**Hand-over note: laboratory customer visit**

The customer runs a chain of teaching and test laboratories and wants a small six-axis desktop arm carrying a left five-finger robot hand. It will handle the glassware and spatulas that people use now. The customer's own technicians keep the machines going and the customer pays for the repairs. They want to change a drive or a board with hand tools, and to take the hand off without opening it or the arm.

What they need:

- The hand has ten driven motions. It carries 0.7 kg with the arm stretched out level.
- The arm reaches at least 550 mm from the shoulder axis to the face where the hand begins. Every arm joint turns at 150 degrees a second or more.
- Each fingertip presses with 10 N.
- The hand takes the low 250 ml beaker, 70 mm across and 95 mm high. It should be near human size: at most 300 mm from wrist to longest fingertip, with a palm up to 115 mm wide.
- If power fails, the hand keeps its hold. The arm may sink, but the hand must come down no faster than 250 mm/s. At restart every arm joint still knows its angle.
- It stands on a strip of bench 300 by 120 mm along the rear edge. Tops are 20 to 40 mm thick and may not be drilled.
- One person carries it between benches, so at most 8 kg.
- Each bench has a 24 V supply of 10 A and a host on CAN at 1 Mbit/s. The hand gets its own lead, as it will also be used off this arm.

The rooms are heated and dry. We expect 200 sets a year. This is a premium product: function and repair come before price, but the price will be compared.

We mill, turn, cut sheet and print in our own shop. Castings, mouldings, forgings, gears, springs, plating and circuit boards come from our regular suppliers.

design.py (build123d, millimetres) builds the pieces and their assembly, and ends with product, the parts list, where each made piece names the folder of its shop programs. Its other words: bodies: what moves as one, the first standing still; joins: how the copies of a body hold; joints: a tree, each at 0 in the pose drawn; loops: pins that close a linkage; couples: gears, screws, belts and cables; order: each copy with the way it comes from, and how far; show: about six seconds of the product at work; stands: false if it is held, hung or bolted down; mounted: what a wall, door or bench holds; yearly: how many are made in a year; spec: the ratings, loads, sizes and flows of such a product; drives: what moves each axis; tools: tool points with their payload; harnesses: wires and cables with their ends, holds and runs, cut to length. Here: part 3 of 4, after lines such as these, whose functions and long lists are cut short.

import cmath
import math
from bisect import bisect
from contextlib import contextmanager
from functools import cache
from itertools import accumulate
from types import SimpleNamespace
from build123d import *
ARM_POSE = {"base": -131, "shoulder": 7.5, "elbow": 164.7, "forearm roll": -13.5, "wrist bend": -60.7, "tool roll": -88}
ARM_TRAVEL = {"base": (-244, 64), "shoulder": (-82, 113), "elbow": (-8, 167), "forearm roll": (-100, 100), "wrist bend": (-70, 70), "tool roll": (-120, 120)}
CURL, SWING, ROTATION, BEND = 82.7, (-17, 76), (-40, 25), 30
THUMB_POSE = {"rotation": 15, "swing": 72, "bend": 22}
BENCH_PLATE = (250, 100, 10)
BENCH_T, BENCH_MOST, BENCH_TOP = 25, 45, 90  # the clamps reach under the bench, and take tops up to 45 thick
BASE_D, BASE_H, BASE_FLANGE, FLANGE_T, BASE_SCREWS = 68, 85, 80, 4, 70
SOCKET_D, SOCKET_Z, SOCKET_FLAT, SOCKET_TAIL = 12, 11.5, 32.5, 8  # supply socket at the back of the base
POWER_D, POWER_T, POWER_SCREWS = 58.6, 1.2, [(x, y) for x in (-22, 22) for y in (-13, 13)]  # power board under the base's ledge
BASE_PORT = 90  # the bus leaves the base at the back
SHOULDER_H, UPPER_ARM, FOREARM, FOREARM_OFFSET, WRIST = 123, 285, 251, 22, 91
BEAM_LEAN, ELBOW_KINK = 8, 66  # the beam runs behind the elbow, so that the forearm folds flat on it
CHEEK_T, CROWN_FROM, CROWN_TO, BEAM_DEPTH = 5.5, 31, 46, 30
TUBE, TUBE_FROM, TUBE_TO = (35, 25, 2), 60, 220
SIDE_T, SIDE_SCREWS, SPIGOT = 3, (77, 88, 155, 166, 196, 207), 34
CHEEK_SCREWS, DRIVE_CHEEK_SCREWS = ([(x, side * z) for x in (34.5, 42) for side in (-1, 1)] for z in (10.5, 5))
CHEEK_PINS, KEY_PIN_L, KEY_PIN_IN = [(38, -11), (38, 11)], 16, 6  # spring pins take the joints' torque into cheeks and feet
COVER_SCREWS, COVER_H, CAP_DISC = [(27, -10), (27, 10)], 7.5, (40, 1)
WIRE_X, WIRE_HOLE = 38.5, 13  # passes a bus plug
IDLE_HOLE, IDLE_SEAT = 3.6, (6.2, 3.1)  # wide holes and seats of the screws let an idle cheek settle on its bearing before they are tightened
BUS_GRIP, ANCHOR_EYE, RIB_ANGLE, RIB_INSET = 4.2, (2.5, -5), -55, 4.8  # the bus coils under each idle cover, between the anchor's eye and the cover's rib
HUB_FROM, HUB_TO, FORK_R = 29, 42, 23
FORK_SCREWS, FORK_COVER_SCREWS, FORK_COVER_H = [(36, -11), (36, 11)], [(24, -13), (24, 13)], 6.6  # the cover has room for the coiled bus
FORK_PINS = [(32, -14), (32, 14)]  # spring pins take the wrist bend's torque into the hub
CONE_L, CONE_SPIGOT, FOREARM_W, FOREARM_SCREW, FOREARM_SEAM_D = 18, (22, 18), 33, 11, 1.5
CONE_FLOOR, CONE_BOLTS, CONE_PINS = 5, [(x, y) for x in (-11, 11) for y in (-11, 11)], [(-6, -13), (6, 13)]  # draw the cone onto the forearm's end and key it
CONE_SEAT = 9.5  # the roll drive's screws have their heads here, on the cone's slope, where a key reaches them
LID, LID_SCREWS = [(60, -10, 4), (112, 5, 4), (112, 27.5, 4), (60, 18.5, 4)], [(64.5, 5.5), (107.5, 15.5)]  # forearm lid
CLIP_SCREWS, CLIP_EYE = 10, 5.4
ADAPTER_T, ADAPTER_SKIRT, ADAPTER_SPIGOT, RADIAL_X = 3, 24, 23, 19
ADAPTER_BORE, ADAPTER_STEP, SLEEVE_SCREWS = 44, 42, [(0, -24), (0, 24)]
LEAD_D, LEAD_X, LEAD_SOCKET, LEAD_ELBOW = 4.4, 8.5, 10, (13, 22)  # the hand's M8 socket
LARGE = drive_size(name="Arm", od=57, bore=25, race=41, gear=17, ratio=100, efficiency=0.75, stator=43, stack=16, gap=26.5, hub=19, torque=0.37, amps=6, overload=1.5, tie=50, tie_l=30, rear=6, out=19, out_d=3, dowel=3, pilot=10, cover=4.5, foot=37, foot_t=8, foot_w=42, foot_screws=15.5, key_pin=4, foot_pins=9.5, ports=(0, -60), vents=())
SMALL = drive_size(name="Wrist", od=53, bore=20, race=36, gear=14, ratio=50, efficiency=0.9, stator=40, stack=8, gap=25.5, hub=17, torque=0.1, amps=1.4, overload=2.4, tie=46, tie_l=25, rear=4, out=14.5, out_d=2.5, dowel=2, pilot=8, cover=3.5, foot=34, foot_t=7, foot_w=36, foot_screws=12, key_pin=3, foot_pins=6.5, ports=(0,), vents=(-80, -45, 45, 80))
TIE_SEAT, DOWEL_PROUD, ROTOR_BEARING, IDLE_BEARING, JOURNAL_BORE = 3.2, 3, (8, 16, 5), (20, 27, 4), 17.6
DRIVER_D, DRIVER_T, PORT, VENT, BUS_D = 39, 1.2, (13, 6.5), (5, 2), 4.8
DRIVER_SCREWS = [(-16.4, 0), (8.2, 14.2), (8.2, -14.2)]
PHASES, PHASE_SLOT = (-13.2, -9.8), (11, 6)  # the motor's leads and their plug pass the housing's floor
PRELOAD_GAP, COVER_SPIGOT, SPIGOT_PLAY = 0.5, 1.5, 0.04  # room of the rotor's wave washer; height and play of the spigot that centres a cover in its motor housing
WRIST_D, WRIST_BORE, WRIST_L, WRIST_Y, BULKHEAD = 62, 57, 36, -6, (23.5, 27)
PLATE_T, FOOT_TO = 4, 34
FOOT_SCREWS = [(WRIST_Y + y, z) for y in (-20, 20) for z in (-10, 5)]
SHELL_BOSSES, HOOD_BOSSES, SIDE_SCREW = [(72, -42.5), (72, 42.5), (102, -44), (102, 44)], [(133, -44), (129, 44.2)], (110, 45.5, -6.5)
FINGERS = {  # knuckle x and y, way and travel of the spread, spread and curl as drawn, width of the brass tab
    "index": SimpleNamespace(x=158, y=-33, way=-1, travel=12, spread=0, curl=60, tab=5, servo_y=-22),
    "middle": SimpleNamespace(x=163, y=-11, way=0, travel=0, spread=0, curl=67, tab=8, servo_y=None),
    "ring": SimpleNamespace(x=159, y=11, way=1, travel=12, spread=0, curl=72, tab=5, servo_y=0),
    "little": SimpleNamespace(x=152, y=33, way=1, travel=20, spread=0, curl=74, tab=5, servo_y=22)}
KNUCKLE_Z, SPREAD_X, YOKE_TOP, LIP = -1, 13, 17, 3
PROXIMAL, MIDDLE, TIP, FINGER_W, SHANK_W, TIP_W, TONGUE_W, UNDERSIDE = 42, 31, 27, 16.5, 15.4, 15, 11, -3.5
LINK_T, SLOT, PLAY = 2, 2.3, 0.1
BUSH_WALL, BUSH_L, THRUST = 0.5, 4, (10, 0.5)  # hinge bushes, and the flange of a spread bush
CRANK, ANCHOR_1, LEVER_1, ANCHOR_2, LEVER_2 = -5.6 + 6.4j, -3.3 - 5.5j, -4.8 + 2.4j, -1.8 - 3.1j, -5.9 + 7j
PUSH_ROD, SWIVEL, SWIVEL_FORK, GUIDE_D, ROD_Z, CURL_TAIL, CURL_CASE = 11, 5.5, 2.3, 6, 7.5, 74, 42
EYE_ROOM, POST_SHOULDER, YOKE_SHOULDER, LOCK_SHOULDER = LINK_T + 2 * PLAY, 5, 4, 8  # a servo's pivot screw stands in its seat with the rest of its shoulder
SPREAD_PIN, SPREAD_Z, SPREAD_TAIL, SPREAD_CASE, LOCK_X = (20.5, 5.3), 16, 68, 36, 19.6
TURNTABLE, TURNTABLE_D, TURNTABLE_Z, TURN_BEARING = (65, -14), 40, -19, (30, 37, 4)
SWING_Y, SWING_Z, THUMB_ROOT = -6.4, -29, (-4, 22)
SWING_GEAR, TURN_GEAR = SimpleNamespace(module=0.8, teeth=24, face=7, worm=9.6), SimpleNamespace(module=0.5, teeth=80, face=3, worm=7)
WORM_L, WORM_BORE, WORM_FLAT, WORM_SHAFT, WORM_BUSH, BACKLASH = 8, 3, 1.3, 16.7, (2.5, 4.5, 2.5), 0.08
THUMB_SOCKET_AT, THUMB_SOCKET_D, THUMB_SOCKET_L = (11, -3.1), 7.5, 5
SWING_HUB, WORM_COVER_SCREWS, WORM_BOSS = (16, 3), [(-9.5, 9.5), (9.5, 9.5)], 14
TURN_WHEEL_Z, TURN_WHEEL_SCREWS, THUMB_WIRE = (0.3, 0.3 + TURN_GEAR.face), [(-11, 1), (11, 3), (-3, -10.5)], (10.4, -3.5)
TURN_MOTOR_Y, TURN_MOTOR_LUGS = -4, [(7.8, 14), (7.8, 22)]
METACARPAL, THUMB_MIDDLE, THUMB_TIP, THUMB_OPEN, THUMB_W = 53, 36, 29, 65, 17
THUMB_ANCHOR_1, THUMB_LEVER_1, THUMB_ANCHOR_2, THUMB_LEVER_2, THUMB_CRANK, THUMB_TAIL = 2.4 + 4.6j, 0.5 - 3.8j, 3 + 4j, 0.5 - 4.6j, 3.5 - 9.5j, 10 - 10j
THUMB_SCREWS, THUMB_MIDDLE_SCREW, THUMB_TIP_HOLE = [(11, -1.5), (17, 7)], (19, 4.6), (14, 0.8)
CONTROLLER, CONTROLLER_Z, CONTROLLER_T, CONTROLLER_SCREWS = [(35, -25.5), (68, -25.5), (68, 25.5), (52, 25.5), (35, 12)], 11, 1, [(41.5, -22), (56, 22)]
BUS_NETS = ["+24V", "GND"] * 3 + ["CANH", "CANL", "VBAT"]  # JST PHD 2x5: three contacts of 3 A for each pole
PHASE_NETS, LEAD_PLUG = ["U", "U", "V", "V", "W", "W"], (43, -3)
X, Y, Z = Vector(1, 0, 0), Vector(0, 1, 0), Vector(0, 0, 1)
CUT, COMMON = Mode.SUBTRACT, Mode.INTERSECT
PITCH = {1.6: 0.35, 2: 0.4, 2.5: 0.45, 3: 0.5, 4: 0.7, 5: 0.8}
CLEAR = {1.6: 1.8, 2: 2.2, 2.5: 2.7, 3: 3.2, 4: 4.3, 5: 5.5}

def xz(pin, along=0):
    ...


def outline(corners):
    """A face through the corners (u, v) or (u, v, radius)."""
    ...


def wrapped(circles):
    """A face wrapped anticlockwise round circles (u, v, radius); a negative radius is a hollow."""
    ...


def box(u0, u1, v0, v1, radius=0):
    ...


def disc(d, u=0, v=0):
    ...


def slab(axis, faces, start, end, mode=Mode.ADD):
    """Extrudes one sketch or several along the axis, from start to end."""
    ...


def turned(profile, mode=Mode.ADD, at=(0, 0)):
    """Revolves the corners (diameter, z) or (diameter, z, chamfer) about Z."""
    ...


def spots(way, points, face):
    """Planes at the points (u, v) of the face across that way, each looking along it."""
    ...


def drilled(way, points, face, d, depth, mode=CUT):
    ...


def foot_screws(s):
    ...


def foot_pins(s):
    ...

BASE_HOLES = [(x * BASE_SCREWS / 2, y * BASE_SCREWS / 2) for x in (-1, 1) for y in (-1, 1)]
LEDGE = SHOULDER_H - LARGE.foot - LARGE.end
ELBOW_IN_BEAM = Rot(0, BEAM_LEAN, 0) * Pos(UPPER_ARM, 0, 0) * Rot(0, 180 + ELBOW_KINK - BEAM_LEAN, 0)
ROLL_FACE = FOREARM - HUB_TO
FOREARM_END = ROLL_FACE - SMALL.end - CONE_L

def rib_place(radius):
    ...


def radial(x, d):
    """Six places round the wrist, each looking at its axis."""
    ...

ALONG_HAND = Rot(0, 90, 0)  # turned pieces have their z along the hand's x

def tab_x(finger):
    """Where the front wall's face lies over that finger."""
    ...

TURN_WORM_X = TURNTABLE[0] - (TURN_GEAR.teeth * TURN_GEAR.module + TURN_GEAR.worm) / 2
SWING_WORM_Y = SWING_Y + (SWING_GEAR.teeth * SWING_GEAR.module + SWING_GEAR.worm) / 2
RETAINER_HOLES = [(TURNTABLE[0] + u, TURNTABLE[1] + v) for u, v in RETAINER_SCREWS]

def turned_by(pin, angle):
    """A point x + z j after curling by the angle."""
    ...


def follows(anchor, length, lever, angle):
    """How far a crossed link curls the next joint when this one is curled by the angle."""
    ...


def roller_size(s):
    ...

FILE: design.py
def make_cheek_grommet():
    with BuildPart() as grommet:
        turned([(BUS_D - 0.4, 0, 0.4), (WIRE_HOLE + 0.3, 0, 0.4), (WIRE_HOLE + 0.3, 3), (BUS_D - 0.4, 3, 0.8)])
    return grommet.part


def make_wheel_grommet():
    with BuildPart() as grommet:
        turned([(4, -2, 0.3), (6, -2, 0.2), (6, 3), (4, 3, 0.5)])
    return grommet.part


def make_thumb_socket():
    """Its mouth is on z = 0."""
    with BuildPart() as socket:
        turned([(0, 0), (THUMB_SOCKET_D - 0.05, 0), (THUMB_SOCKET_D - 0.05, -THUMB_SOCKET_L, 0.4), (0, -THUMB_SOCKET_L)])
        slab(Z, box(-2.55, 2.55, -2.15, 2.15), -3, 0, CUT)  # JST GH 3
    return socket.part


def make_clamp_frame():
    """G-clamp: the middle of its top jaw's face is the origin, and its back stands behind the bench's edge."""
    jaw = -BENCH_PLATE[2] - BENCH_MOST - 9
    with BuildPart() as frame:
        slab(X, outline([(-8, 3), (-5, 29, 10), (75, 29, 20), (75, jaw - 15, 18), (-9, jaw - 15, 3), (-9, jaw, 3), (59, jaw, 6), (59, 13, 6), (10, 13, 4), (8, 3)]), -7, 7)
        fillet([e for e in frame.edges() if abs(e.center().X) > 6.9 and not abs(e.center().Z - 3) < 0.01], 2)
        turned([(0, 0), (26, 0, 0.8), (26, 3), (22, 5), (0, 5)])
        drilled(-Z, [(0, 0)], jaw, 10, 15)
    return frame.part


def make_clamp_spindle():
    top, end = -BENCH_PLATE[2] - BENCH_T, -BENCH_PLATE[2] - BENCH_TOP
    with BuildPart() as spindle:
        turned([(0, top), (20, top), (20, top - 3), (10, top - 7), (10, end + 10), (14, end + 10), (14, end, 1), (0, end)])
        drilled(X, [(0, end + 5)], -25, 5, 50, Mode.ADD)
    return spindle.part


def servo_tail(reach):
    slab(Z, wrapped([(0, 0, 2.8), (reach + 1, 0, 2.8)]), -LINK_T / 2, LINK_T / 2)


def make_curl_servo():
    """Tail eye at the origin; the motor lies under the screw."""
    with BuildPart() as case:
        slab(X, wrapped([(0, 0, 5), (0, -10, 5)]), 4, 4 + CURL_CASE)
        servo_tail(4)
        drilled(Z, [(0, 0)], -2, 2.55, 4)
        drilled(-X, [(0, 0)], 4 + CURL_CASE, 4.06, 24)
    return case.part


def make_spread_servo():
    with BuildPart() as case:
        slab(X, disc(8), 4, 4 + SPREAD_CASE)
        servo_tail(4)
        drilled(Z, [(0, 0)], -2, 2.55, 4)
        drilled(-X, [(0, 0)], 4 + SPREAD_CASE, 3.06, 14)
    return case.part


def make_thumb_servo():
    with BuildPart() as case:
        slab(X, box(-4.5, 4.5, -8, 8, 3), 4, 31)
        servo_tail(4)
        drilled(Z, [(0, 0)], -2, 2.05, 4)
        drilled(-X, [(0, 0)], 31, 4.06, 16)
    return case.part


def servo_rod(d, length, flat, eye):
    """The eye is at the origin."""
    with BuildPart() as rod:
        slab(X, disc(d), -length, -flat)
        slab(Z, wrapped([(0, 0, eye / 2 + 1.05), (-flat - 1, 0, d / 2 - 0.4)]), -LINK_T / 2, LINK_T / 2)
        drilled(Z, [(0, 0)], -2, eye, 4)
    return rod.part


def make_swing_motor():
    with BuildPart() as case:
        turned([(3.06, 1), (4, 1), (4, 0), (12, 0, 0.3), (12, -26, 0.5), (0, -26), (0, -5), (3.06, -5)])
        drilled(-Z, [(-4.5, 0), (4.5, 0)], 0, 1.6, 3.2)
    return case.part


def make_rotation_motor():
    """The shaft points along -y; two lugs lie on the palm plate."""
    foot = -sum(TURN_WHEEL_Z) / 2
    with BuildPart() as case:
        slab(Y, disc(10), 0, 25)
        slab(Z, [wrapped([(u, v, 2.3), (3, v, 2.3)]) for u, v in TURN_MOTOR_LUGS], foot, foot + 2)
        drilled(Z, TURN_MOTOR_LUGS, foot, CLEAR[2], 2)
        drilled(Y, [(0, 0)], 0, 3.06, 5)
    return case.part


def motor_shaft():
    seat, journal, shoulder = WORM_BORE - 0.03, WORM_BUSH[0] - 0.03, WORM_SHAFT - WORM_BUSH[2] - 0.2
    with BuildPart() as shaft:
        turned([(0, -4.95), (seat, -4.95), (seat, shoulder), (journal, shoulder), (journal, WORM_SHAFT, 0.3), (0, WORM_SHAFT)])
        slab(Z, box(WORM_FLAT - 0.02, 2, -2, 2), 4, WORM_SHAFT, CUT)
    return shaft.part


# ================================================================ putting it together
ALU, ALU_HARD, STAINLESS = "aluminium 6061-T6", "aluminium 7075-T6", "stainless steel 304"
BLACK, GUNMETAL, SATIN = "#232428 anodised aluminium", "#55585e anodised aluminium", "#b9bbc0 anodised aluminium"
MADE = [
    (ALU, BLACK, ["Bench plate", "Base", "Shoulder saddle", "Arm bearing cap", "Arm foot cap", "Arm motor housing", "Arm foot cover", "Wrist bearing cap", "Wrist foot cap", "Wrist motor housing", "Wrist foot cover",
                  "Drive cheek", "Idle cheek", "Shoulder crown", "Elbow crown", "Cable block", "Fork hub", "Fork drive cheek", "Fork idle cheek", "Wrist saddle"]),
    ("aluminium 6063-T6", BLACK, ["Beam tube"]),
    (ALU, GUNMETAL, ["Beam side", "Forearm", "Forearm lid", "Roll cone"]),
    (ALU_HARD, SATIN, ["Arm output flange", "Wrist output flange", "Palm plate", "Yoke", "Fixed yoke", "Turntable", "Thumb bracket", "Worm cover"]),
    (ALU, SATIN, ["Wrist adapter", "Wrist collar", "Back shell", "Knuckle hood", "Palm shell", "Proximal phalanx", "Middle phalanx", "Fingertip", "Thumb inner housing", "Thumb outer housing", "Thumb inner phalanx", "Thumb outer phalanx", "Thumb tip"]),
    (ALU_HARD, "aluminium", ["Arm rotor shaft", "Wrist rotor shaft"]),
    ("stainless steel 420", "stainless steel", ["Worm", "Swing worm"]),
    ("stainless spring steel 301", "stainless steel", ["Long link", "Short link", "Thumb long link", "Thumb short link"]),
    (STAINLESS, "stainless steel", ["Bearing retainer"]),
    ("brass C260", "brass", ["Push rod", "Knuckle tab", "Wide knuckle tab"]),
    ("phosphor bronze", "bronze", ["Spread bush", "Swivel", "Swing wheel", "Rotation wheel"]),
    ("rubber NBR", "#2c2e31 rubber", ["Back pad", "Outer back pad", "Palm pad", "Proximal pad", "Middle pad", "Fingertip pad", "Thumb pad", "Thumb middle pad", "Thumb tip pad"]),
    ("ABS", "#2a2c30 plastic", ["Cheek cover", "Fork cover", "Cable clamp", "Port hood", "Bus anchor"]),
    ("acrylic", "#46566e plastic", ["Cap disc"]),
    ("acetal (POM)", "white plastic", ["Adapter sleeve"]),
    ("FR4", "green", ["Driver board", "Wrist driver board", "Power board", "Hand controller"])]
PIECES = {name: {"folder": name.lower().replace(" ", "_"), "material": material, "finish": finish} for material, finish, names in MADE for name in names}
BRIGHT_SCREWS = [(5, 12), (3, 8), (3, 10), (2.5, 8), (2, 10)]
PLACES, BODIES, JOINS, JOINTS, LOOPS, COUPLES, DRIVES, STEPS = {}, {"base": []}, [], [], [], [], [], [[]]


def xyz(vector):
    return [round(v, 4) for v in vector]


def point(frame, *p):
    return xyz((frame * Pos(*p)).position)


def toward(frame, way):
    return xyz((frame * Pos(way)).position - frame.position)


def copy_of(piece, body, at):
    PLACES.setdefault(piece, []).append(at)
    name = f"{piece}-{len(PLACES[piece])}"
    BODIES.setdefault(body, []).append(name)
    return name


def step(names, frame, way, travel):
    STEPS[-1].append({"put": names, "from": toward(frame, Vector(way).normalized()), "travel": travel})
    return names


def put(piece, body, at, way=Z, travel=40, **joins):
    """One copy, which comes from that way in its own coordinates."""
    name = step([copy_of(piece, body, at)], at, way, travel)[0]
    JOINS.extend([name, other, kind] for kind, other in joins.items())
    return name


@contextmanager
def group(name, frame, way, travel=80):
    STEPS.append([])
    yield
    steps = STEPS.pop()
    STEPS[-1].append({"group": name, "steps": steps})
    step(["@" + name], frame, way, travel)


def bought(piece, name, grams, finish="steel", material="steel", **more):
    PIECES[piece] = {"bought": name, "grams": grams, "finish": finish, "material": material, **more}
    return piece


def thread(male, d, start, end, pitch=None):
    return {"male": male, "d": d, "pitch": pitch or PITCH[d], "from": list(start), "to": list(end)}


def fasten(piece, body, places, travel):
    return step([copy_of(piece, body, at) for at in places], places[0], Z, travel)


def screws(kind, d, length, body, frame, way, points, face):
    """Screws that are driven along that way, with their heads on the face. Like the pivot screws, all that go into metal get thread locker."""
    piece = f"{kind} screw M{d}x{length}"
    PIECES[piece] = {"bought": f"{'ISO4762' if kind == 'Cap' else 'ISO10642'} M{d}x{length}"}
    if (d, length) in BRIGHT_SCREWS:
        PIECES[piece]["finish"] = "stainless steel"
    if d < 2:
        bought(piece, f"{'cap' if kind == 'Cap' else 'countersunk'} socket screw M{d} x {length}", 0.08, "blackened steel", threads=[thread(True, d, (0, 0, 0 if kind == "Cap" else -0.62 * d), (0, 0, -length))])
    return fasten(piece, body, [frame * Location(plane) * Rot(180, 0, 0) for plane in spots(way, points, face)], length + 3)


def pivot(shoulder, length, body, frame, way, at, face):
    piece = bought(f"Pivot screw {shoulder:g}", f"low head shoulder screw 2.5 x {shoulder:g}, M2", round(0.2 + shoulder / 26, 1), "stainless steel", threads=[thread(True, 2, (0, 0, -shoulder), (0, 0, -shoulder - length))])
    return fasten(piece, body, [frame * Location(spots(way, [at], face)[0]) * Rot(180, 0, 0)], shoulder + length + 2)


def pin(d, length, body, frame, way, at, face, into):
    """A dowel that is pressed along that way until its tail lies on the face."""
    piece = bought(f"Pin {d}x{length}", f"hardened dowel pin {d} m6 x {length}, steel, ISO 8734", round(0.0062 * d * d * length, 2), "ground steel", "hardened steel, 60 HRC")
    return put(piece, body, frame * Location(spots(way, [at], face)[0]), -Z, length + 6, press=into)


def spring_pins(d, body, frame, points, face, into):
    """Driven along -z until their tails lie on the face."""
    piece = bought(f"Spring pin {d}x{KEY_PIN_L}", f"coiled spring pin {d} x {KEY_PIN_L}, heavy duty, ISO 8748", round(0.0048 * d * d * KEY_PIN_L, 2), "blackened steel")
    names = step([copy_of(piece, body, frame * Pos(*p, face - KEY_PIN_L)) for p in points], frame, Z, KEY_PIN_L + 3)
    JOINS.extend([name, into, "press"] for name in names)


def hinge_bushes(d, body, frame, into, sides=(-1, 1), width=TONGUE_W):
    """Pressed in flush from each side of a tongue."""
    piece = bought(f"Hinge bush {d:g}", f"bronze bush {d:g} x {d + 2 * BUSH_WALL:g} x {BUSH_L}", round(0.065 * d, 2), "bronze", "bronze")
    for side in sides:
        put(piece, body, frame * Location(spots(Y * -side, [(0, 0)], side * width / 2)[0]), -Z, 8, press=into)


def worm_bush(body, shaft_at, into):
    put(bought("Worm bush", "bronze bush %g x %g x %g" % WORM_BUSH, 0.2, "bronze", "bronze"), body, shaft_at * Pos(0, 0, WORM_SHAFT - WORM_BUSH[2]), Z, 12, press=into)


def bearing(piece, name, grams, at, way, outer, inner):
    """Both rings, the outer one on the first body."""
    return step([copy_of(bought(f"{piece} outer ring", name, round(0.6 * grams, 1)), outer, at), copy_of(bought(f"{piece} inner ring", name, round(0.4 * grams, 1)), inner, at)], at, way, 45)


def joint(name, on_body, moves, frame, axis, span=None, kind="hinge"):
    JOINTS.append({"name": name, "type": kind, "on": on_body, "moves": moves, "at": point(frame), "axis": toward(frame, axis), **({"range": [round(v, 2) for v in span]} if span else {})})


def loop(first, second, frame, axis):
    LOOPS.append({"between": [first, second], "at": point(frame), "axis": toward(frame, axis)})


def copies(piece, shape):
    return [at * shape for at in PLACES[piece]]


# ---------------------------------------------------------------- the arm
BENCH = Pos(0, 0, BENCH_TOP)
BASE = BENCH * Pos(0, 0, BENCH_PLATE[2])
SHOULDER = BASE * Pos(0, 0, SHOULDER_H) * Rot(0, 0, ARM_POSE["base"])
BEAM = SHOULDER * Rot(0, ARM_POSE["shoulder"] - 90 - BEAM_LEAN, 0)
ELBOW_FORK = BEAM * ELBOW_IN_BEAM
FORE = BEAM * Rot(0, BEAM_LEAN, 0) * Pos(UPPER_ARM, 0, 0) * Rot(0, ARM_POSE["elbow"], 0)
FORK = FORE * Pos(FOREARM, 0, FOREARM_OFFSET) * Rot(ARM_POSE["forearm roll"], 0, 0)
WRIST_LINK = FORK * Rot(0, ARM_POSE["wrist bend"], 0)

CUFF = WRIST_LINK * Pos(WRIST + ADAPTER_T, 0, 0) * Rot(ARM_POSE["tool roll"], 0, 0)
HAND = CUFF * Pos(0, -WRIST_Y, 0)


def facing(origin, x_dir, z_dir):
    return Location(Plane(origin, x_dir, z_dir))


HUB = FORK * facing((-HUB_TO, 0, 0), Z, X)
AXES = {  # size, fixed and moving body, place of the housing and of the output
    "base": (LARGE, "base", "shoulder", BASE * Pos(0, 0, SHOULDER_H - LARGE.foot) * Rot(0, 0, BASE_PORT), SHOULDER * Pos(0, 0, -LARGE.foot)),
    "shoulder": (LARGE, "shoulder", "upper arm", SHOULDER * facing((0, -LARGE.half, 0), -Z, -Y), BEAM * facing((0, -LARGE.half, 0), X, -Y)),
    "elbow": (LARGE, "forearm", "upper arm", FORE * facing((0, -LARGE.half, 0), X, -Y), ELBOW_FORK * facing((0, -LARGE.half, 0), X, -Y)),
    "forearm roll": (SMALL, "forearm", "fork", FORE * facing((ROLL_FACE, 0, FOREARM_OFFSET), Z, X), HUB),
    "wrist bend": (SMALL, "wrist", "fork", WRIST_LINK * facing((0, SMALL.half, 0), X, Y), FORK * facing((0, SMALL.half, 0), -X, Y)),
    "tool roll": (SMALL, "wrist", "palm", WRIST_LINK * facing((WRIST, 0, 0), Z, X), CUFF * Pos(-ADAPTER_T, 0, 0) * ALONG_HAND)}
for name, on_body, moves, frame, axis in (("base", "base", "shoulder", AXES["base"][3], Z), ("shoulder", "shoulder", "upper arm", BEAM, Y), ("elbow", "upper arm", "forearm", FORE, Y),
                                          ("forearm roll", "forearm", "fork", HUB, Z), ("wrist bend", "fork", "wrist", FORK, Y), ("tool roll", "wrist", "palm", AXES["tool roll"][3], Z)):
    joint(name, on_body, moves, frame, axis, [end - ARM_POSE[name] for end in ARM_TRAVEL[name]])
    if name == "wrist bend":
        JOINTS[-1]["after"] = {"elbow": -60}
MODULES = {}


def joint_drive(name, speed, footed=False, port=0):
    """Builds one drive. port turns the housing, and with it the bus's side port, against the feet."""
    s, fixed, moving, feet, out = AXES[name]
    at, spun, size = feet * Rot(0, 0, port), f"{name} rotor", s.name
    motor = f"frameless torque motor {s.stator} x {s.stack}, bore {s.hub}, 24 V, {s.torque} N m at {s.amps} A"
    if s is LARGE:
        gear, members = f"flat strain wave reducer, size 17, {s.od} x {s.gear}, {s.ratio} to 1, 35 N m mean, 48 peak", (("flexspline", 38), ("wave generator", 50))
    else:
        gear, members = f"2-stage planetary reducer {s.od} x {s.gear}, {s.ratio} to 1", (("reducer carrier", 56), ("reducer sun", 1.6))
    with group(f"{name} motor", at, Z, 40):
        housing = put(f"{size} motor housing", fixed, at)
        rear = bearing("Rotor bearing", "BEARING 688", 4, at * Pos(0, 0, -s.wall - 1.5), Z, fixed, spun)
        winding = put(bought(f"{size} stator", motor, 20 + 6 * s.stack, "copper"), fixed, at, glue=housing)
        with group(f"{name} rotor", at, Z, 50):
            shaft = put(f"{size} rotor shaft", spun, at)
            magnets = put(bought(f"{size} rotor", motor, 2 * s.stack), spun, at, glue=shaft)
            put(bought("Encoder magnet", "diametric encoder magnet 6 x 2.5", 0.5), spun, at * Pos(0, 0, -s.wall - 2.6), -Z, 10, glue=shaft)
        front = bearing("Rotor bearing", "BEARING 688", 4, at * Pos(0, 0, -s.gear_end - 3.5 - PRELOAD_GAP), Z, fixed, spun)
        put(bought("Heat pad", "soft self-adhesive thermal gap pad 8 x 11 x 2.5, 6 W/m K", 0.6, "grey rubber", "silicone"), fixed, at * Pos(0, 0, -s.wall - 2.5), -Z, 15, glue=housing)
        board = put("Driver board" if s is LARGE else "Wrist driver board", fixed, at * Pos(0, 0, -s.board) * Rot(180, 0, 0))
        screws("Cap", 2, 5, fixed, at, Z, DRIVER_SCREWS, -s.board - DRIVER_T)
    put(bought("Wave washer", "wave washer for a 16 mm bearing, 1.2 high when free", 0.1, "blackened steel", "spring steel", flexible=True), fixed, at * Pos(0, 0, 1.5 - s.gear_end - PRELOAD_GAP), Z, 15)
    holes = [thread(False, s.out_d, (*p, -s.race_end), (*p, -s.race_end - 5.6)) for p in s.outs]
    ring, carrier, sun = step([copy_of(bought(f"{size} reducer ring", gear, 9 * s.gear, "blackened steel"), fixed, at), copy_of(bought(f"{size} {members[0][0]}", gear, members[0][1], threads=holes), moving, out),
                               copy_of(bought(f"{size} {members[1][0]}", gear, members[1][1]), spun, at)], at, Z, 30)
    with group(f"{name} output", at, Z, 20):
        cap = put(f"{size} foot cap" if footed else f"{size} bearing cap", fixed, feet)
        rollers = bearing(f"{size} output bearing", "crossed roller bearing %d x %d x %d" % roller_size(s), 2 * s.bore, at * Pos(0, 0, -s.race_end), -Z, fixed, moving)
        flange = put(f"{size} output flange", moving, out, press=rollers[1])
        spring_pins(s.dowel, moving, out, s.dowels, DOWEL_PROUD, flange)
    screws("Cap", 2.5, s.tie_l, fixed, at, -Z, s.ties, -TIE_SEAT)
    if footed:
        spring_pins(s.dowel, fixed, feet, s.ring_pins[:3], KEY_PIN_L - KEY_PIN_IN - s.gear_face, cap)
    JOINS.extend([*pair, "press"] for pair in ((rear[0], housing), (rear[1], shaft), (front[1], shaft), (rollers[0], cap)))
    JOINS.append([sun, shaft, "glue"])
    joint(spun, fixed, spun, at * Pos(0, 0, -s.stack_from - s.stack / 2), Z)
    turns = next(j for j in JOINTS if j["name"] == name)
    sense = round(Vector(turns["axis"]).dot(Vector(toward(at, Z)))) * (1 if turns["on"] == fixed else -1)
    COUPLES.append({"follows": spun, "drive": name, "ratio": sense * s.ratio, "between": [sun, carrier], "unit": True})
    rated = round(s.efficiency * s.torque * s.ratio, 1)
    DRIVES.append({"joint": name, "by": [winding, magnets], "rated": rated, "peak": round(s.overload * rated, 1), "speed": speed, "brake": False})
    MODULES[name] = SimpleNamespace(size=s, at=at, board=board, stator=winding, cap=cap, housing=housing)


def port_grommet(name):
    m = MODULES[name]
    m.grommet = put(bought("Port grommet", "split cable grommet 13 x 6.5", 0.5, "black rubber", "rubber"), AXES[name][1], m.at * Pos(m.size.od / 2, 0, PORT[1] / 2 - m.size.end), X, 12, glue=m.housing)


def idle_side(name, piece, frame, body, fixings):
    """The cheek that runs on the drive's hollow journal. The bearing places it, and its screws are tightened last."""
    with group(f"{name} idle cheek", frame, Z, 20):
        plate = put(piece, body, frame)
        rings = bearing("Idle bearing", "thin ball bearing 6704, 20 x 27 x 4", 6, frame, -Z, body, AXES[name][1])
    JOINS.append([rings[0], plate, "press"])
    screws("Cap", 3, 10, body, frame, -Z, fixings, CHEEK_T - IDLE_SEAT[1])
    MODULES[name].cheek = plate


def anchor_place(name):
    """Level with the idle cheek, with the eye across the axis from the driver's socket."""
    m = MODULES[name]
    return m.at * facing((0, 0, -2 * m.size.half), -Y, -Z)


def cheek_grommet(name, body, wire_x=WIRE_X):
    """Closes round the bus once its plug has passed the cheek; the anchor then takes the bus's other end."""
    frame = IDLE[name]
    MODULES[name].anchor = put("Bus anchor", AXES[name][1], anchor_place(name), Z, 10, glue=MODULES[name].cover)
    grommet = put(bought("Cheek grommet", "split cable grommet 13 x 3", 0.3, "black rubber", "rubber"), body, frame * Pos(wire_x, 0, 0), Z, 10, press=MODULES[name].cheek)
    MODULES[name].cheek_hold = {"by": grommet, "at": point(frame, wire_x, 0, 1.5), "along": toward(frame, Z)}


put("Bench plate", "base", BENCH)
with group("base", BASE, Z, 20):
    put("Base", "base", BASE)
    put(bought("Supply socket", "screw-in push-pull socket, 4 pins of 1.3 mm, 60 V, 12 A", 8, "nickel", "brass", threads=[thread(True, SOCKET_D, (0, 0, 0), (0, 0, -SOCKET_TAIL), 0.75)]), "base", BASE * facing((0, SOCKET_FLAT, SOCKET_Z), X, Y))
    with group("base drive", BASE, Z):
        joint_drive("base", 180)
    port_grommet("base")
    screws("Flat", 2.5, 8, "base", AXES["base"][3], Z, LARGE.ties, -LARGE.end - 3)
    put("Power board", "base", BASE * Pos(0, 0, LEDGE - 3) * Rot(0, 180, 0))
    screws("Cap", 2, 4, "base", BASE, Z, POWER_SCREWS, LEDGE - 3 - POWER_T)
screws("Cap", 5, 12, "base", BASE, -Z, BASE_HOLES, FLANGE_T)
CLAMPS = [BASE * Pos(x, 0, 0) for x in (-54, 54)]  # at mid-plate, so that the arm tips neither way
for at in CLAMPS:
    step([copy_of(bought("Clamp frame", "G-clamp 55 mm, 59 mm deep", 134, "#d9541e paint", "aluminium"), "base", at), copy_of(bought("Clamp spindle", "G-clamp 55 mm, 59 mm deep", 58, "zinc steel"), "base", at)], BASE, Y, 80)
put("Shoulder saddle", "shoulder", AXES["base"][4])
screws("Cap", 3, 20, "shoulder", AXES["base"][4], -Z, LARGE.outs, LARGE.foot_t - 2.8)


def front_foot(name):
    """The foot beside the reducer is pinned to its link, and takes the joint's torque."""
    s, fixed, _, at, _ = AXES[name]
    spring_pins(s.key_pin, fixed, at, foot_pins(s), KEY_PIN_L - KEY_PIN_IN - s.cap_end, MODULES[name].cap)
    screws("Cap", 3, 12, fixed, at, -Z, foot_screws(s), 5 - s.cap_end)


def rear_foot(name):
    """Closes the drive once its bus is plugged."""
    s, fixed, _, at, _ = AXES[name]
    MODULES[name].cover = put(f"{s.name} foot cover", fixed, at, -Z)
    screws("Cap", 2.5, 8 if s is LARGE else 6, fixed, at, Z, s.ties[:s.rear], 2.5 - s.end - s.cover)
    screws("Cap", 3, 10, fixed, at, Z, foot_screws(s), -s.end - s.cover)


with group("shoulder drive", SHOULDER, Z, 30):
    joint_drive("shoulder", 195, True, LARGE.ports[1])
front_foot("shoulder")
port_grommet("shoulder")
rear_foot("shoulder")
with group("beam", BEAM, -Y, 10):
    tube = put("Beam tube", "upper arm", BEAM)
    put("Cable block", "upper arm", BEAM, X, 90, glue=tube)
    put("Shoulder crown", "upper arm", BEAM, -X, glue=tube)
    put("Elbow crown", "upper arm", BEAM, X, glue=tube)
    for side in (-1, 1):
        at = BEAM * facing((0, side * TUBE[0] / 2, 0), X, Y * side)
        put("Beam side", "upper arm", at)
        screws("Flat", 3, 10, "upper arm", at, -Z, [(x, 0) for x in SIDE_SCREWS], SIDE_T)
    for name in ("shoulder", "elbow"):
        plate = put("Drive cheek", "upper arm", AXES[name][4])
        spring_pins(LARGE.key_pin, "upper arm", AXES[name][4], CHEEK_PINS, CHEEK_T, plate)
        screws("Flat", 3, 12, "upper arm", AXES[name][4], -Z, DRIVE_CHEEK_SCREWS, CHEEK_T)
STEPS[-1][-1] = {"put": ["@beam"], "path": [toward(BEAM, Y * -6), toward(BEAM, X * 70)]}
screws("Cap", 3, 20, "upper arm", AXES["shoulder"][4], -Z, LARGE.outs, CHEEK_T)
IDLE = {"shoulder": BEAM * facing((0, LARGE.half, 0), X, Y), "elbow": ELBOW_FORK * facing((0, LARGE.half, 0), X, Y), "wrist bend": FORK * facing((0, -SMALL.half, 0), -X, -Y)}
idle_side("shoulder", "Idle cheek", IDLE["shoulder"], "upper arm", CHEEK_SCREWS)
CONE = AXES["forearm roll"][3] * Pos(0, 0, -SMALL.end)
with group("forearm", FORE, Y):
    put("Forearm", "forearm", FORE)
    with group("elbow drive", FORE, -X, 30):
        joint_drive("elbow", 180, True)
    front_foot("elbow")
    cone = put("Roll cone", "forearm", CONE)
    spring_pins(SMALL.key_pin, "forearm", CONE, CONE_PINS, CONE_FLOOR - CONE_L, cone)
    screws("Cap", 3, 12, "forearm", CONE, -Z, CONE_BOLTS, CONE_FLOOR - CONE_L)
    spring_pins(SMALL.dowel, "forearm", CONE, SMALL.cone_key, KEY_PIN_L - KEY_PIN_IN, cone)
    with group("roll drive", FORE, X, 40):
        joint_drive("forearm roll", 225)
    for p in SMALL.cone_ties:  # each comes from the side, then along the forearm
        names = screws("Cap", 2, 16, "forearm", CONE, Z, [p], -CONE_SEAT)
        STEPS[-1][-1] = {"put": names, "path": [toward(CONE, Z * -19), toward(CONE, Vector(*p) * 3)]}
    port_grommet("forearm roll")
    for side in (-1, 1):
        screws("Cap", 3, 8, "forearm", FORE, Y * -side, [(FOREARM_END - FOREARM_SCREW, FOREARM_OFFSET)], side * (FOREARM_W / 2 - 3))
    rear_foot("elbow")
    put("Forearm lid", "forearm", FORE * facing((0, 1.5 - FOREARM_W / 2, 0), X, -Y))
    screws("Cap", 2, 5, "forearm", FORE, Y, LID_SCREWS, -FOREARM_W / 2)
screws("Cap", 3, 20, "upper arm", AXES["elbow"][4], -Z, LARGE.outs, CHEEK_T)
idle_side("elbow", "Idle cheek", IDLE["elbow"], "upper arm", CHEEK_SCREWS)
for name in ("shoulder", "elbow"):
    cheek_grommet(name, "upper arm")
hub = put("Fork hub", "fork", HUB, Z, 8)
spring_pins(SMALL.key_pin, "fork", AXES["wrist bend"][4], FORK_PINS, DOWEL_PROUD, hub)
screws("Cap", 2.5, 20, "fork", HUB, -Z, SMALL.outs, CHEEK_T)
with group("wrist", WRIST_LINK, X):
    with group("tool drive", WRIST_LINK, X, 20):
        joint_drive("tool roll", 225)
    put("Wrist saddle", "wrist", WRIST_LINK, -X)
    screws("Cap", 2.5, 10, "wrist", AXES["tool roll"][3], Z, SMALL.ties[:SMALL.rear], -SMALL.end - 5)
    with group("bend drive", WRIST_LINK, -X, 30):
        joint_drive("wrist bend", 225, True)
    front_foot("wrist bend")
    rear_foot("wrist bend")
    put("Fork drive cheek", "fork", AXES["wrist bend"][4])
    screws("Flat", 2.5, 20, "fork", AXES["wrist bend"][4], -Z, SMALL.outs, CHEEK_T)
STEPS[-1][-1] = {"put": ["@wrist"], "path": [toward(FORK, Y * (DOWEL_PROUD + 1)), toward(WRIST_LINK, X * 80)]}
screws("Flat", 3, 12, "fork", AXES["wrist bend"][4], -Z, FORK_SCREWS, CHEEK_T)
idle_side("wrist bend", "Fork idle cheek", IDLE["wrist bend"], "fork", FORK_SCREWS)
cheek_grommet("wrist bend", "fork", HUB_FROM + 1)
put("Port hood", "forearm", CONE, X, 15, glue=MODULES["forearm roll"].housing)
BUS_CLAMP = HUB * facing((24, 0, 4.5), -Z, X)
put("Cable clamp", "fork", BUS_CLAMP, Z, 10)
screws("Cap", 2.5, 8, "fork", BUS_CLAMP, -Z, [(0, -CLIP_SCREWS), (0, CLIP_SCREWS)], 3)
for name in ("shoulder", "elbow"):
    for side in (AXES[name][4], IDLE[name]):
        lid = put("Cheek cover", "upper arm", side * Pos(0, 0, CHEEK_T), Z, 10)
        screws("Cap", 2.5, 6, "upper arm", side, -Z, COVER_SCREWS, CHEEK_T + 2)
        put("Cap disc", "upper arm", side * Pos(0, 0, CHEEK_T + COVER_H - 0.6), Z, 10, glue=lid)
    MODULES[name].lid = lid
MODULES["wrist bend"].lid = put("Fork cover", "fork", IDLE["wrist bend"] * Pos(0, 0, CHEEK_T), Z, 10)
screws("Cap", 2.5, 6, "fork", IDLE["wrist bend"], -Z, FORK_COVER_SCREWS, CHEEK_T + 2)
LEAD_INLET = CUFF * facing((LEAD_X, 0, 0.7 - WRIST_BORE / 2), X, -Z)
with group("adapter", CUFF, X, 40):
    put("Wrist adapter", "palm", CUFF * ALONG_HAND)
    put("Adapter sleeve", "palm", CUFF * ALONG_HAND, -Z)
    screws("Flat", 2, 6, "palm", CUFF * ALONG_HAND, Z, SLEEVE_SCREWS, -ADAPTER_T)
    put(bought("Hand socket", "screw-in M8 socket with leads, A-coded, 4 pins, 30 V, 4 A", 5, "nickel", "brass", threads=[thread(True, 8, (0, 0, 0), (0, 0, -6), 1), thread(True, 8, (0, 0, 5), (0, 0, 11), 1)]), "palm", LEAD_INLET, Z, 15)
screws("Cap", 2.5, 20, "palm", AXES["tool roll"][4], -Z, SMALL.outs, CHEEK_T)

# ---------------------------------------------------------------- the hand
SERVOS = {}


def at_pin(frame, p):
    return frame * Pos(p.real, 0, p.imag)


def span(values, drawn, spare=0):
    return min(values) - drawn - spare, max(values) - drawn + spare


def heading(line):
    return math.degrees(cmath.phase(line))


def finger_state(f, spread, curl):
    """Every joint of one finger and of its two servos. Points in the palm's plane are x + y j."""
    middle = follows(ANCHOR_1, PROXIMAL, LEVER_1, curl)
    end = follows(ANCHOR_2, MIDDLE, LEVER_2, middle)
    crank = turned_by(CRANK, curl)
    cross_pin = complex(crank.real - math.sqrt(PUSH_ROD ** 2 - (crank.imag - ROD_Z) ** 2), ROD_Z)
    in_palm = lambda p: complex(f.x - SPREAD_X, f.y) + (p + SPREAD_X) * cmath.exp(1j * math.radians(f.way * spread))
    curl_line = in_palm(cross_pin.real - SWIVEL) - complex(f.x - CURL_TAIL, f.y)
    spread_line = in_palm(complex(-SPREAD_PIN[0], -f.way * SPREAD_PIN[1])) - complex(f.x - SPREAD_TAIL, f.servo_y or 0)
    return {"spread": f.way * spread, "knuckle": curl, "middle joint": middle, "end joint": end,
            "long link": -heading(turned_by(PROXIMAL + turned_by(LEVER_1, middle), curl) - ANCHOR_1), "short link": -heading(turned_by(MIDDLE + turned_by(LEVER_2, end), middle) - ANCHOR_2),
            "curl servo": heading(curl_line), "curl rod": abs(curl_line), "swivel": f.way * spread - heading(curl_line), "push rod": -heading(crank - cross_pin),
            "spread servo": heading(spread_line), "spread rod": abs(spread_line)}


def servo(key, kind, name, grams, case_at, rod_at, way):
    pair = step([copy_of(bought(f"{kind} servo", name, round(0.9 * grams, 1), "black anodised aluminium", "aluminium"), f"{key} servo", case_at), copy_of(bought(f"{kind} servo rod", name, round(0.1 * grams, 1)), f"{key} rod", rod_at)], case_at, way, 30)
    SERVOS[key] = (pair[0], case_at)
    return pair


def finger(name, f):
    now = finger_state(f, f.spread, f.curl)
    states = [finger_state(f, f.travel * i, CURL * k / 8) for i in (0, 1) for k in range(9)]

    def hinge(key, on_body, moves, frame, axis):
        """Adds the joint, and gives the place of what it moves."""
        slides = key.endswith(("curl rod", "spread rod"))
        spare = 0 if key in ("spread", "knuckle") else 0.2 if slides else 0.5
        joint(f"{name} {key}", on_body, f"{name} {moves}", frame, axis, span([s[key] for s in states], now[key], spare), "slide" if slides else "hinge")
        return frame * (Pos(axis * now[key]) if slides else Rot(*(axis * now[key])))

    yoke_body, first, second, third = f"{name} yoke" if f.way else "palm", f"{name} proximal", f"{name} middle", f"{name} tip"
    root = HAND * Pos(f.x - SPREAD_X, f.y, KNUCKLE_Z)
    knuckle = (hinge("spread", "palm", "yoke", root, Z) if f.way else root) * Pos(SPREAD_X, 0, 0)
    proximal = hinge("knuckle", yoke_body, "proximal", knuckle, Y)
    middle = hinge("middle joint", first, "middle", proximal * Pos(PROXIMAL, 0, 0), Y)
    tip = hinge("end joint", second, "tip", middle * Pos(MIDDLE, 0, 0), Y)
    long_link = hinge("long link", yoke_body, "long link", at_pin(knuckle, ANCHOR_1), Y)
    short_link = hinge("short link", first, "short link", at_pin(proximal, PROXIMAL + ANCHOR_2), Y)
    case = hinge("curl servo", "palm", "curl servo", HAND * Pos(f.x - CURL_TAIL, f.y, KNUCKLE_Z + ROD_Z), Z)
    rod = hinge("curl rod", f"{name} curl servo", "curl rod", case, X)
    swivel = hinge("swivel", f"{name} curl rod", "swivel", rod, Z)
    push_rod = hinge("push rod", f"{name} swivel", "push rod", swivel * Pos(SWIVEL, 0, 0), Y)
    loop(f"{name} long link", second, at_pin(middle, LEVER_1), Y)
    loop(f"{name} short link", third, at_pin(tip, LEVER_2), Y)
    for pin_end in (-5, 5):
        loop(f"{name} push rod", first, at_pin(proximal, CRANK) * Pos(0, pin_end, 0), Y)
    upright = Rot(90, 0, 0)
    for z, turn in ((0, 0), (-PLATE_T, 180)):
        put("Spread bush", "palm", HAND * Pos(f.x - SPREAD_X, f.y, z) * Rot(turn, 0, 0), Z, 10, press="Palm plate-1")
    pair = servo(f"{name} curl", "Curl", "brushless micro linear servo 24 V, lead screw, 30 mm/s unloaded, 200 N at 13 mm/s and 0.33 A, 350 N stalled, stroke 12, absolute sensor", 24, case, rod, Z)
    pivot(POST_SHOULDER, 3, "palm", case, -Z, (0, 0), EYE_ROOM / 2)
    DRIVES.append({"joint": f"{name} knuckle", "by": pair, "rated": 1.15, "peak": 2, "speed": 207})  # on the shortest lever; 12 N at the tip from 30 degrees of curl on, and stalled all the way
    with group(f"{name} finger", knuckle, X, 30):
        end = put("Fingertip", third, tip)
        hinge_bushes(2, third, tip, end)
        put("Fingertip pad", third, tip, (1, 0, -2), 15, glue=end)
        put("Short link", f"{name} short link", short_link * upright, -X, 15)
        pin(2, 10, third, tip, Y, xz(LEVER_2), -5, end)
        mid = put("Middle phalanx", second, middle, (-1, 0, 0), 45)
        hinge_bushes(2, second, middle, mid)
        pin(2, 14, second, tip, Y, (0, 0), -7, mid)
        put("Long link", f"{name} long link", long_link * upright, -X, 15)
        pin(2, 10, second, middle, Y, xz(LEVER_1), -5, mid)
        base = put("Proximal phalanx", first, proximal, Z, 30)
        hinge_bushes(2.5, first, proximal, base)
        pin(2, 14, first, middle, Y, (0, 0), -7, base)
        pin(2, 14, first, proximal, Y, xz(ANCHOR_2, PROXIMAL), -7, base)
        put("Push rod", f"{name} push rod", push_rod * upright, -X, 15)
        pin(2, 10, first, proximal, Y, xz(CRANK), -5, base)
        fork = put("Swivel", f"{name} swivel", swivel * ALONG_HAND, -Z, 15)
        pin(2, 5, f"{name} swivel", swivel, Y, (SWIVEL, 0), -2.5, fork)
        carrier = put("Yoke" if f.way else "Fixed yoke", yoke_body, knuckle, -X, 25)
        post = bought("Knuckle post", "hardened binding post 2.5 x 16.6, M1.6 inside", 0.7, "stainless steel", threads=[thread(False, 1.6, (0, 0, -FINGER_W - PLAY), (0, 0, 4 - FINGER_W - PLAY))])
        put(post, yoke_body, knuckle * facing((0, -FINGER_W / 2, 0), X, -Y), Z, 20)
        screws("Cap", 1.6, 3, yoke_body, knuckle, -Y, [(0, 0)], FINGER_W / 2 + PLAY)
        pin(2, 16, yoke_body, knuckle, Y, xz(ANCHOR_1), -8, carrier)
        put("Middle pad", second, middle, -Z, 6, glue=mid)
        put("Proximal pad", first, proximal, -Z, 6, glue=base)
    pin(3, 10, yoke_body, root, Z, (0, 0), -5.8, carrier)
    if not f.way:
        pivot(LOCK_SHOULDER, 2.4, "palm", knuckle, Z, (-LOCK_X, 0), -6)
    pin(2, 5, f"{name} swivel", swivel, -Z, (0, 0), 2.5, fork)
    if f.way:
        case = hinge("spread servo", "palm", "spread servo", HAND * Pos(f.x - SPREAD_TAIL, f.servo_y, KNUCKLE_Z + SPREAD_Z), Z)
        rod = hinge("spread rod", f"{name} spread servo", "spread rod", case, X)
        loop(f"{name} spread rod", yoke_body, rod, Z)
        SPREADS[name] = (case, rod)


def thumb_state(bend):
    middle = follows(THUMB_ANCHOR_1, METACARPAL, THUMB_LEVER_1, bend)
    end = follows(THUMB_ANCHOR_2, THUMB_MIDDLE, THUMB_LEVER_2, middle)
    line = METACARPAL + turned_by(THUMB_CRANK, middle) - THUMB_TAIL
    return {"bend": bend, "middle joint": middle, "end joint": end, "servo": -heading(line), "rod": abs(line),
            "long link": -heading(turned_by(METACARPAL + turned_by(THUMB_LEVER_1, middle), bend) - THUMB_ANCHOR_1),
            "short link": -heading(turned_by(THUMB_MIDDLE + turned_by(THUMB_LEVER_2, end), middle) - THUMB_ANCHOR_2)}


TABLE = HAND * Pos(*TURNTABLE, 0) * Rot(0, 0, THUMB_POSE["rotation"])
THUMB_SOCKET = TABLE * facing((*THUMB_SOCKET_AT, TURNTABLE_Z), Y, -Z)
SWING_AXIS = TABLE * Pos(0, SWING_Y, SWING_Z)
BRACKET = SWING_AXIS * Rot(180 - THUMB_POSE["swing"], 0, 0)


def thumb():
    now, states = thumb_state(THUMB_POSE["bend"]), [thumb_state(BEND * k / 6) for k in range(7)]

    def hinge(key, on_body, moves, frame):
        slides = key == "rod"
        joint(f"thumb {key}", f"thumb {on_body}", f"thumb {moves}", frame, X if slides else Y, span([s[key] for s in states], now[key], 0 if key == "bend" else 0.3), "slide" if slides else "hinge")
        return frame * (Pos(now[key], 0, 0) if slides else Rot(0, now[key], 0))

    root, upright = BRACKET * Pos(THUMB_ROOT[0], 0, THUMB_ROOT[1]) * Rot(0, -THUMB_OPEN, 0), Rot(90, 0, 0)
    housing = hinge("bend", "bracket", "housing", root)
    middle = hinge("middle joint", "housing", "middle", housing * Pos(METACARPAL, 0, 0))
    tip = hinge("end joint", "middle", "tip", middle * Pos(THUMB_MIDDLE, 0, 0))
    long_link = hinge("long link", "bracket", "long link", at_pin(root, THUMB_ANCHOR_1))
    short_link = hinge("short link", "housing", "short link", at_pin(housing, METACARPAL + THUMB_ANCHOR_2))
    case = hinge("servo", "housing", "servo", at_pin(housing, THUMB_TAIL))
    rod = hinge("rod", "servo", "rod", case)
    loop("thumb long link", "thumb middle", at_pin(middle, THUMB_LEVER_1), Y)
    loop("thumb short link", "thumb tip", at_pin(tip, THUMB_LEVER_2), Y)
    loop("thumb rod", "thumb middle", rod, Y)
    outer = put("Thumb outer phalanx", "thumb middle", middle)
    hinge_bushes(2.5, "thumb middle", middle, outer, [-1], THUMB_W)
    for p in (THUMB_LEVER_1, THUMB_CRANK):
        pin(2, 8, "thumb middle", middle, -Y, xz(p), 4, outer)
    with group("thumb tip", tip, Y, 20):
        end = put("Thumb tip", "thumb tip", tip)
        hinge_bushes(2, "thumb tip", tip, end)
        put("Thumb tip pad", "thumb tip", tip, (1, 0, -2), 15, glue=end)
        put("Thumb short link", "thumb short link", short_link * upright, -X, 15)
        pin(2, 10, "thumb tip", tip, Y, xz(THUMB_LEVER_2), -5, end)
    put("Thumb long link", "thumb long link", long_link * upright, -Z, 20)
    pair = servo("thumb", "Thumb", "flat brushless micro linear servo 24 V, lead screw, 21 mm/s unloaded, 200 N at 9 mm/s and 0.25 A, held to 250 N, stroke 8, absolute sensor", 16, case * upright, rod * upright, -Z)
    DRIVES.append({"joint": "thumb bend", "by": pair, "rated": 2.5, "peak": 3.2, "speed": 88})  # 12 N or more at the tip, which turns 340 degrees a second
    inner = put("Thumb inner phalanx", "thumb middle", middle, Y, 20)
    hinge_bushes(2.5, "thumb middle", middle, inner, [1], THUMB_W)
    screws("Cap", 2, 10, "thumb middle", middle, -Y, [THUMB_MIDDLE_SCREW], THUMB_W / 2 - 4.5)
    pin(2, 16, "thumb middle", tip, Y, (0, 0), -8, outer)
    shell = put("Thumb outer housing", "thumb housing", housing, -Y, 25)
    pin(2, 10, "thumb housing", housing, -Y, xz(THUMB_TAIL), 5, shell)
    bracket = put("Thumb bracket", "thumb bracket", BRACKET, -Z, 25)
    pin(2, 6, "thumb bracket", root, -Y, xz(THUMB_ANCHOR_1), 3, bracket)
    lid = put("Thumb inner housing", "thumb housing", housing, Y, 25)
    screws("Cap", 2, 10, "thumb housing", housing, -Y, THUMB_SCREWS, 6)
    pin(2, 22, "thumb housing", housing, -Y, xz(THUMB_ANCHOR_2, METACARPAL), 11, shell)
    pivot(13.5, 4, "thumb housing", housing, -Y, (0, 0), 9.9)
    pivot(18.5, 2.4, "thumb housing", housing, -Y, (METACARPAL, 0), 9.9)
    put("Thumb pad", "thumb housing", housing, -Z, 15, glue=lid)
    put("Thumb middle pad", "thumb middle", middle, -Z, 10, glue=outer)


def worm_drive(key, piece, name, grams, fixed, case_at, shaft_at, way, **more):
    """A gear motor; the worm on its shaft is a body of its own."""
    pair = step([copy_of(bought(piece, name, grams - 1, **more), fixed, case_at), copy_of(bought(f"{piece} shaft", name, 1), f"{key} worm", shaft_at)], case_at, way, 35)
    joint(f"{key} worm", fixed, f"{key} worm", shaft_at, Z)
    SERVOS[key] = (pair[0], case_at)
    return pair


SPREADS = {}
with group("hand", HAND, X, 40):
    put("Palm plate", "palm", HAND)
    rings = bearing("Turntable bearing", "thin four-point ball bearing 30 x 37 x 4", 8, TABLE * Pos(0, 0, -5.5), -Z, "palm", "turntable")
    JOINS.append([rings[0], "Palm plate-1", "press"])
    put("Bearing retainer", "palm", HAND * Pos(*TURNTABLE, -6.5), -Z, 15)
    screws("Cap", 2, 6, "palm", HAND, Z, RETAINER_HOLES, -6.5)
    joint("thumb rotation", "palm", "turntable", TABLE * Pos(0, 0, -3.5), Z, span(ROTATION, THUMB_POSE["rotation"]))
    joint("thumb swing", "turntable", "thumb bracket", SWING_AXIS, -X, span(SWING, THUMB_POSE["swing"]))
    at = HAND * Pos(TURN_WORM_X, TURN_MOTOR_Y, sum(TURN_WHEEL_Z) / 2)
    worm_bush("palm", at * Rot(90, 0, 0), "Palm plate-1")
    with group("rotation drive", at, Z, 20):
        spun = at * Rot(90, 0, 0) * Rot(0, 0, -TURN_GEAR.teeth * THUMB_POSE["rotation"])
        pair = worm_drive("rotation", "Rotation motor", "brushless servo gear motor 10 x 25 with feet, 24 V, 1500 rpm unloaded, 0.04 N m at 750 rpm and 0.33 A in short duty, thrust bearings", 13, "palm", at, spun, Z)
        turn_worm = put("Worm", "rotation worm", spun * Pos(0, 0, TURN_MOTOR_Y - TURNTABLE[1] - math.pi * TURN_GEAR.module / 2), Z, 15, glue=pair[1])
    STEPS[-1][-1] = {"put": ["@rotation drive"], "path": [toward(at, Y * 3), toward(at, Z * 20)]}
    screws("Cap", 2, 5, "palm", at, -Z, TURN_MOTOR_LUGS, 2 - sum(TURN_WHEEL_Z) / 2)
    DRIVES.append({"joint": "thumb rotation", "by": pair, "rated": 1.2, "peak": 2.4, "speed": 112})
    with group("turntable", TABLE, -Z, 30):
        put("Turntable", "turntable", TABLE, press=rings[1])
        at = TABLE * Pos(0, SWING_WORM_Y, TURNTABLE_Z) * Rot(180, 0, 0)
        spun = at * Rot(0, 0, -90)
        pair = worm_drive("swing", "Swing motor", "brushless servo gear motor 12 x 26, 24 V, 560 rpm unloaded, 0.11 N m at 250 rpm and 0.33 A in short duty, thrust bearings", 16, "turntable", at, spun, -Z, threads=[thread(False, 1.6, (x, 0, 0), (x, 0, -3.2)) for x in (-4.5, 4.5)])
        screws("Flat", 1.6, 4, "turntable", at, -Z, [(-4.5, 0), (4.5, 0)], 2)
        swing_worm = put("Swing worm", "swing worm", spun * Pos(0, 0, TURNTABLE_Z - SWING_Z), Z, 15, glue=pair[1])
        DRIVES.append({"joint": "thumb swing", "by": pair, "rated": 1.1, "peak": 2, "speed": 135})
        wheel = copy_of("Swing wheel", "thumb bracket", SWING_AXIS * facing((0, 0, 0), Y, X))
        STEPS[-1].append({"put": [wheel], "path": [toward(TABLE, Y * -2.2), toward(TABLE, Z * -25)]})
        COUPLES.append({"follows": "swing worm", "drive": "thumb swing", "ratio": -SWING_GEAR.teeth, "between": [swing_worm, wheel]})
        cover = put("Worm cover", "turntable", at, Z, 25)
        screws("Cap", 2, 10, "turntable", TABLE, Z, WORM_COVER_SCREWS, TURNTABLE_Z - 5)
        worm_bush("turntable", at, cover)
    wheel = put("Rotation wheel", "turntable", TABLE, Z, 20)
    STEPS[-1][-1].update(lead=round(math.pi * TURN_GEAR.teeth * TURN_GEAR.worm), at=point(TABLE))  # its slanted teeth wind it past the worm
    screws("Flat", 2, 8, "turntable", TABLE, -Z, TURN_WHEEL_SCREWS, TURN_WHEEL_Z[0])
    COUPLES.append({"follows": "rotation worm", "drive": "thumb rotation", "ratio": -TURN_GEAR.teeth, "between": [turn_worm, wheel]})
    put(bought("Wheel grommet", "split cable grommet 6 x 5", 0.1, "black rubber", "rubber"), "turntable", TABLE * Pos(*THUMB_WIRE, TURN_WHEEL_Z[0]), Z, 10, glue=wheel)
    put(bought("Thumb socket", "potted latching JST GH 3 socket, 7.5 across, with leads", 0.3, "black plastic", "PA6"), "turntable", THUMB_SOCKET, Z, 15, glue="Turntable-1")
    for name, f in FINGERS.items():
        finger(name, f)
    for name, (case, rod) in SPREADS.items():
        pair = servo(f"{name} spread", "Spread", "brushless micro linear servo 8 x 36, 24 V, lead screw, 12 mm/s unloaded, 80 N at 5 mm/s and 0.08 A, 140 N stalled, stroke 4, absolute sensor", 11, case, rod, Z)
        pivot(POST_SHOULDER, 3, "palm", case, -Z, (0, 0), EYE_ROOM / 2)
        pivot(YOKE_SHOULDER, 3, f"{name} yoke", rod, -Z, (0, 0), EYE_ROOM / 2)
        DRIVES.append({"joint": f"{name} spread", "by": pair, "rated": 0.35, "peak": 0.6, "speed": 113})
    put("Hand controller", "palm", HAND * Pos(0, 0, CONTROLLER_Z))
    screws("Cap", 2, 5, "palm", HAND, -Z, CONTROLLER_SCREWS, CONTROLLER_Z + CONTROLLER_T)
    with group("back", HAND, Z):
        shell = put("Back shell", "palm", HAND)
        put("Back pad", "palm", HAND, (0, -1, 1), 15, glue=shell)
        put("Outer back pad", "palm", HAND, (0, 1, 1), 15, glue=shell)
    with group("hood", HAND, Z):
        shell = put("Knuckle hood", "palm", HAND)
        for f in FINGERS.values():
            put("Knuckle tab" if f.way else "Wide knuckle tab", "palm", HAND * Pos(round(tab_x(f)) - 2.5, f.y, KNUCKLE_Z + YOKE_TOP + 0.2), X, 10, glue=shell)
    screws("Cap", 2, 8, "palm", HAND, Z, SHELL_BOSSES + HOOD_BOSSES, -PLATE_T)
    shell = copy_of("Palm shell", "palm", HAND)
    STEPS[-1].append({"put": [shell], "path": [toward(HAND, move) for move in (Z * -24.5, X * -18, Vector(-24, 0, -4), X * -90)]})
    for side in (-1, 1):
        screws("Cap", 2, 6, "palm", HAND, Y * -side, [SIDE_SCREW[::2]], side * (SIDE_SCREW[1] + 1.5))
    put("Palm pad", "palm", HAND, -Z, 10, glue=shell)
    with group("thumb", BRACKET, Z, 30):
        thumb()
    pin(3, 22, "turntable", SWING_AXIS, -X, (0, 0), 7, "Turntable-1")
    put("Wrist collar", "palm", CUFF * ALONG_HAND, -Z)
    screws("Flat", 3, 10, "palm", HAND, X, FOOT_SCREWS, BULKHEAD[0])
for place in radial(RADIAL_X, WRIST_D):
    screws("Flat", 3, 8, "palm", CUFF * place, Z, [(0, 0)], 0.2)
put(bought("Hand plug", "moulded angled M8 plug, A-coded, 4 sleeves, 30 V, 4 A", 6, "black plastic", "TPU", threads=[thread(False, 8, (0, 0, 0), (0, 0, 6), 1)]), "palm", LEAD_INLET * Pos(0, 0, 5), Z, 15)
DRIVEN = [drive["joint"] for drive in DRIVES]
for j in JOINTS:
    if j["name"].endswith(("spread", "knuckle", "thumb bend")):
        j["after"] = {name: 0 for name in DRIVEN if name != j["name"]}

# ================================================================ wiring
# Arm rail: 24 V from a 10 A supply, through the 12 A socket in the base and the Power board's reverse guard, 8 A electronic breaker and fuse,
#   then through all six drivers on three 3 A contacts and three AWG24 wires a pole, which bear 9 A all the way.
#   Lifting the rated load at full reach and speed takes 7 A. The Power board's chopper burns what braking gives back, from 26 V on and up to 90 W.
# Arm motors: each plugs into the bridge of its Driver board (6 A, 9 A for seconds).
# Stop: the supply's stop button cuts both rails. There are no holding brakes: without power, or when it trips, each driver shorts its motor, and the loaded arm sinks at about 15 degrees a second.
#   The short is chopped at 5.2 A a phase (2.6 A in the wrist), under the reducers' peak torque from any speed, and a capacitor keeps it closed for a minute.
# Encoders: a chip over each rotor's magnet, and a turn counter beside it that the Power board's cell keeps awake (VBAT, 3 V), so the joints' angles outlast a stop.
# CAN: one twisted pair along the bus, ended in the host and by the switch on the tool roll's driver.
# Hand rail: 24 V by its own lead to the M8 socket in the wrist; 1.6 A in a full grip, 3 A fuse on the Hand controller.
#   Ten servos with their own drivers and sensors, each by a three-wire lead to a socket with its own resettable fuse. Each board makes 3.3 V for its logic.
HARNESSES = []
COLOURS = {"+24V": "red", "VIN": "red", "GND": "black", "RETURN": "black", "CANH": "yellow", "CANL": "green", "VBAT": "orange", "U": "blue", "V": "brown", "W": "grey"}
BASE_LOOP = [(2, 50, 26), (22, 62, 36), (52, 48, 44), (76, 30, 56), (79, 26, 78), (60, 24, 96)]
COILS = {  # lengths to the anchor, to the rib and to the grommet, and the way it is led
    "shoulder": ((16, 116, 39), [(12, -7), (19, 0), (19, 11), (10, 17), (0, 16), (-8, 8), (-11, -3), (-7, -14), (3, -21), (23, -3)]),
    "elbow": ((16, 129, 39), [(15, 5), (14, 17), (4, 23), (-9, 22), (-19, 14), (-23, 2), (-20, -10), (-11, -19), (2, -23), (23, -3)]),
    "wrist bend": ((15, 116, 29), [(13, -6), (18, 3), (13, 12), (4, 18), (-8, 16), (-15, 7), (-16, -4), (-10, -14), (1, -18), (19, -6)])}
LEAD_LOOP = [(-157, -126, 86), (-180, -118, 82), (-197, -114, 116), (-191, -110, 148), (-165, -95, 170), (-112, -62, 205)]
LEAD_FALL = [(-3, -68, 235), (2, -73, 190), (-7, -72, 115), (8, -70, 55), (62, -70, 22), (150, -60, 50), (245, -50, 90), (315, -110, 72), (265, -170, 22)]


def end_at(frame, at, out, row=None, **what):
    return {**what, "at": point(frame, *at), "out": toward(frame, Vector(out).normalized()), **({"row": toward(frame, row)} if row else {})}


def hold_at(frame, at, along, **what):
    return {**what, "at": point(frame, *at), "along": toward(frame, along)}


def led(frame, *points):
    return [point(frame, *p) for p in points]


def socket(drive, ref, **more):
    return {"board": MODULES[drive].board, "ref": ref, **more}


def port_of(drive):
    m = MODULES[drive]
    return hold_at(m.at, (m.size.od / 2 - 0.5, 0, PORT[1] / 2 - m.size.end), X, by=m.grommet, after=m.grommet)


def coil(drive):
    """From the driver's plug to the cheek's grommet. Between anchor and rib the bus makes a flat coil, which opens and closes like a clock's spring."""
    (rise, free, tail), points = COILS[drive]
    *turn, past_boss = led(IDLE[drive], *[(*p, CHEEK_T + 2.7) for p in points])
    return [rise, f"{drive} anchor", free, *turn, f"{drive} rib", tail, past_boss, drive]


def coil_holds(drive, radius):
    m = MODULES[drive]
    return {drive: m.cheek_hold, f"{drive} anchor": hold_at(anchor_place(drive), (*ANCHOR_EYE, CHEEK_T + BUS_D / 2), X, by=m.anchor, after=m.anchor),
            f"{drive} rib": hold_at(IDLE[drive] * rib_place(radius), (0, 0, CHEEK_T + BUS_GRIP / 2), Y, by=m.lid, after=m.lid)}


def on_cone(angle, way):
    """The hand's lead lies over the roll cone, and is taped where it falls off each side."""
    return hold_at(CONE * Rot(0, 0, -angle), (SMALL.od / 2 + 1.8, 0, -8.5), Vector(0.38 * way, -0.5, 0.75 * way).normalized(), by="tape", on="Roll cone-1")


def wires(nets, gauge, amps, far=None):
    """From pin to pin, with the current shared among the wires of a pole; far: the other end's order, if it differs."""
    signal = lambda net: net.startswith(("CAN", "VBAT"))
    return [[net, f"in.{k + 1}", f"out.{(far.index(net) if far else k) + 1}", f"AWG{28 if signal(net) else gauge} silicone {COLOURS[net]}" + " twisted" * net.startswith("CAN"), 0.05 if signal(net) else round(amps / nets.count(net), 2)]
            for k, net in enumerate(nets)]


def bus(name, after, start, end, amps, runs, **holds):
    HARNESSES.append({"name": name, "after": after, "ends": {"in": start, "out": end}, "holds": holds, "runs": runs, "wires": wires(BUS_NETS, 24, amps)})


for name, m in MODULES.items():
    HARNESSES.append({"name": f"{name.capitalize()} motor", "after": m.board, "runs": [["in", 14.5, "out"]], "wires": wires(PHASE_NETS, 24, m.size.amps),
                      "ends": {"in": end_at(m.at, (*PHASES, -0.5 - m.size.wall), -Z, Y, on=m.stator, by="lead"), "out": socket(name, "J3")}})
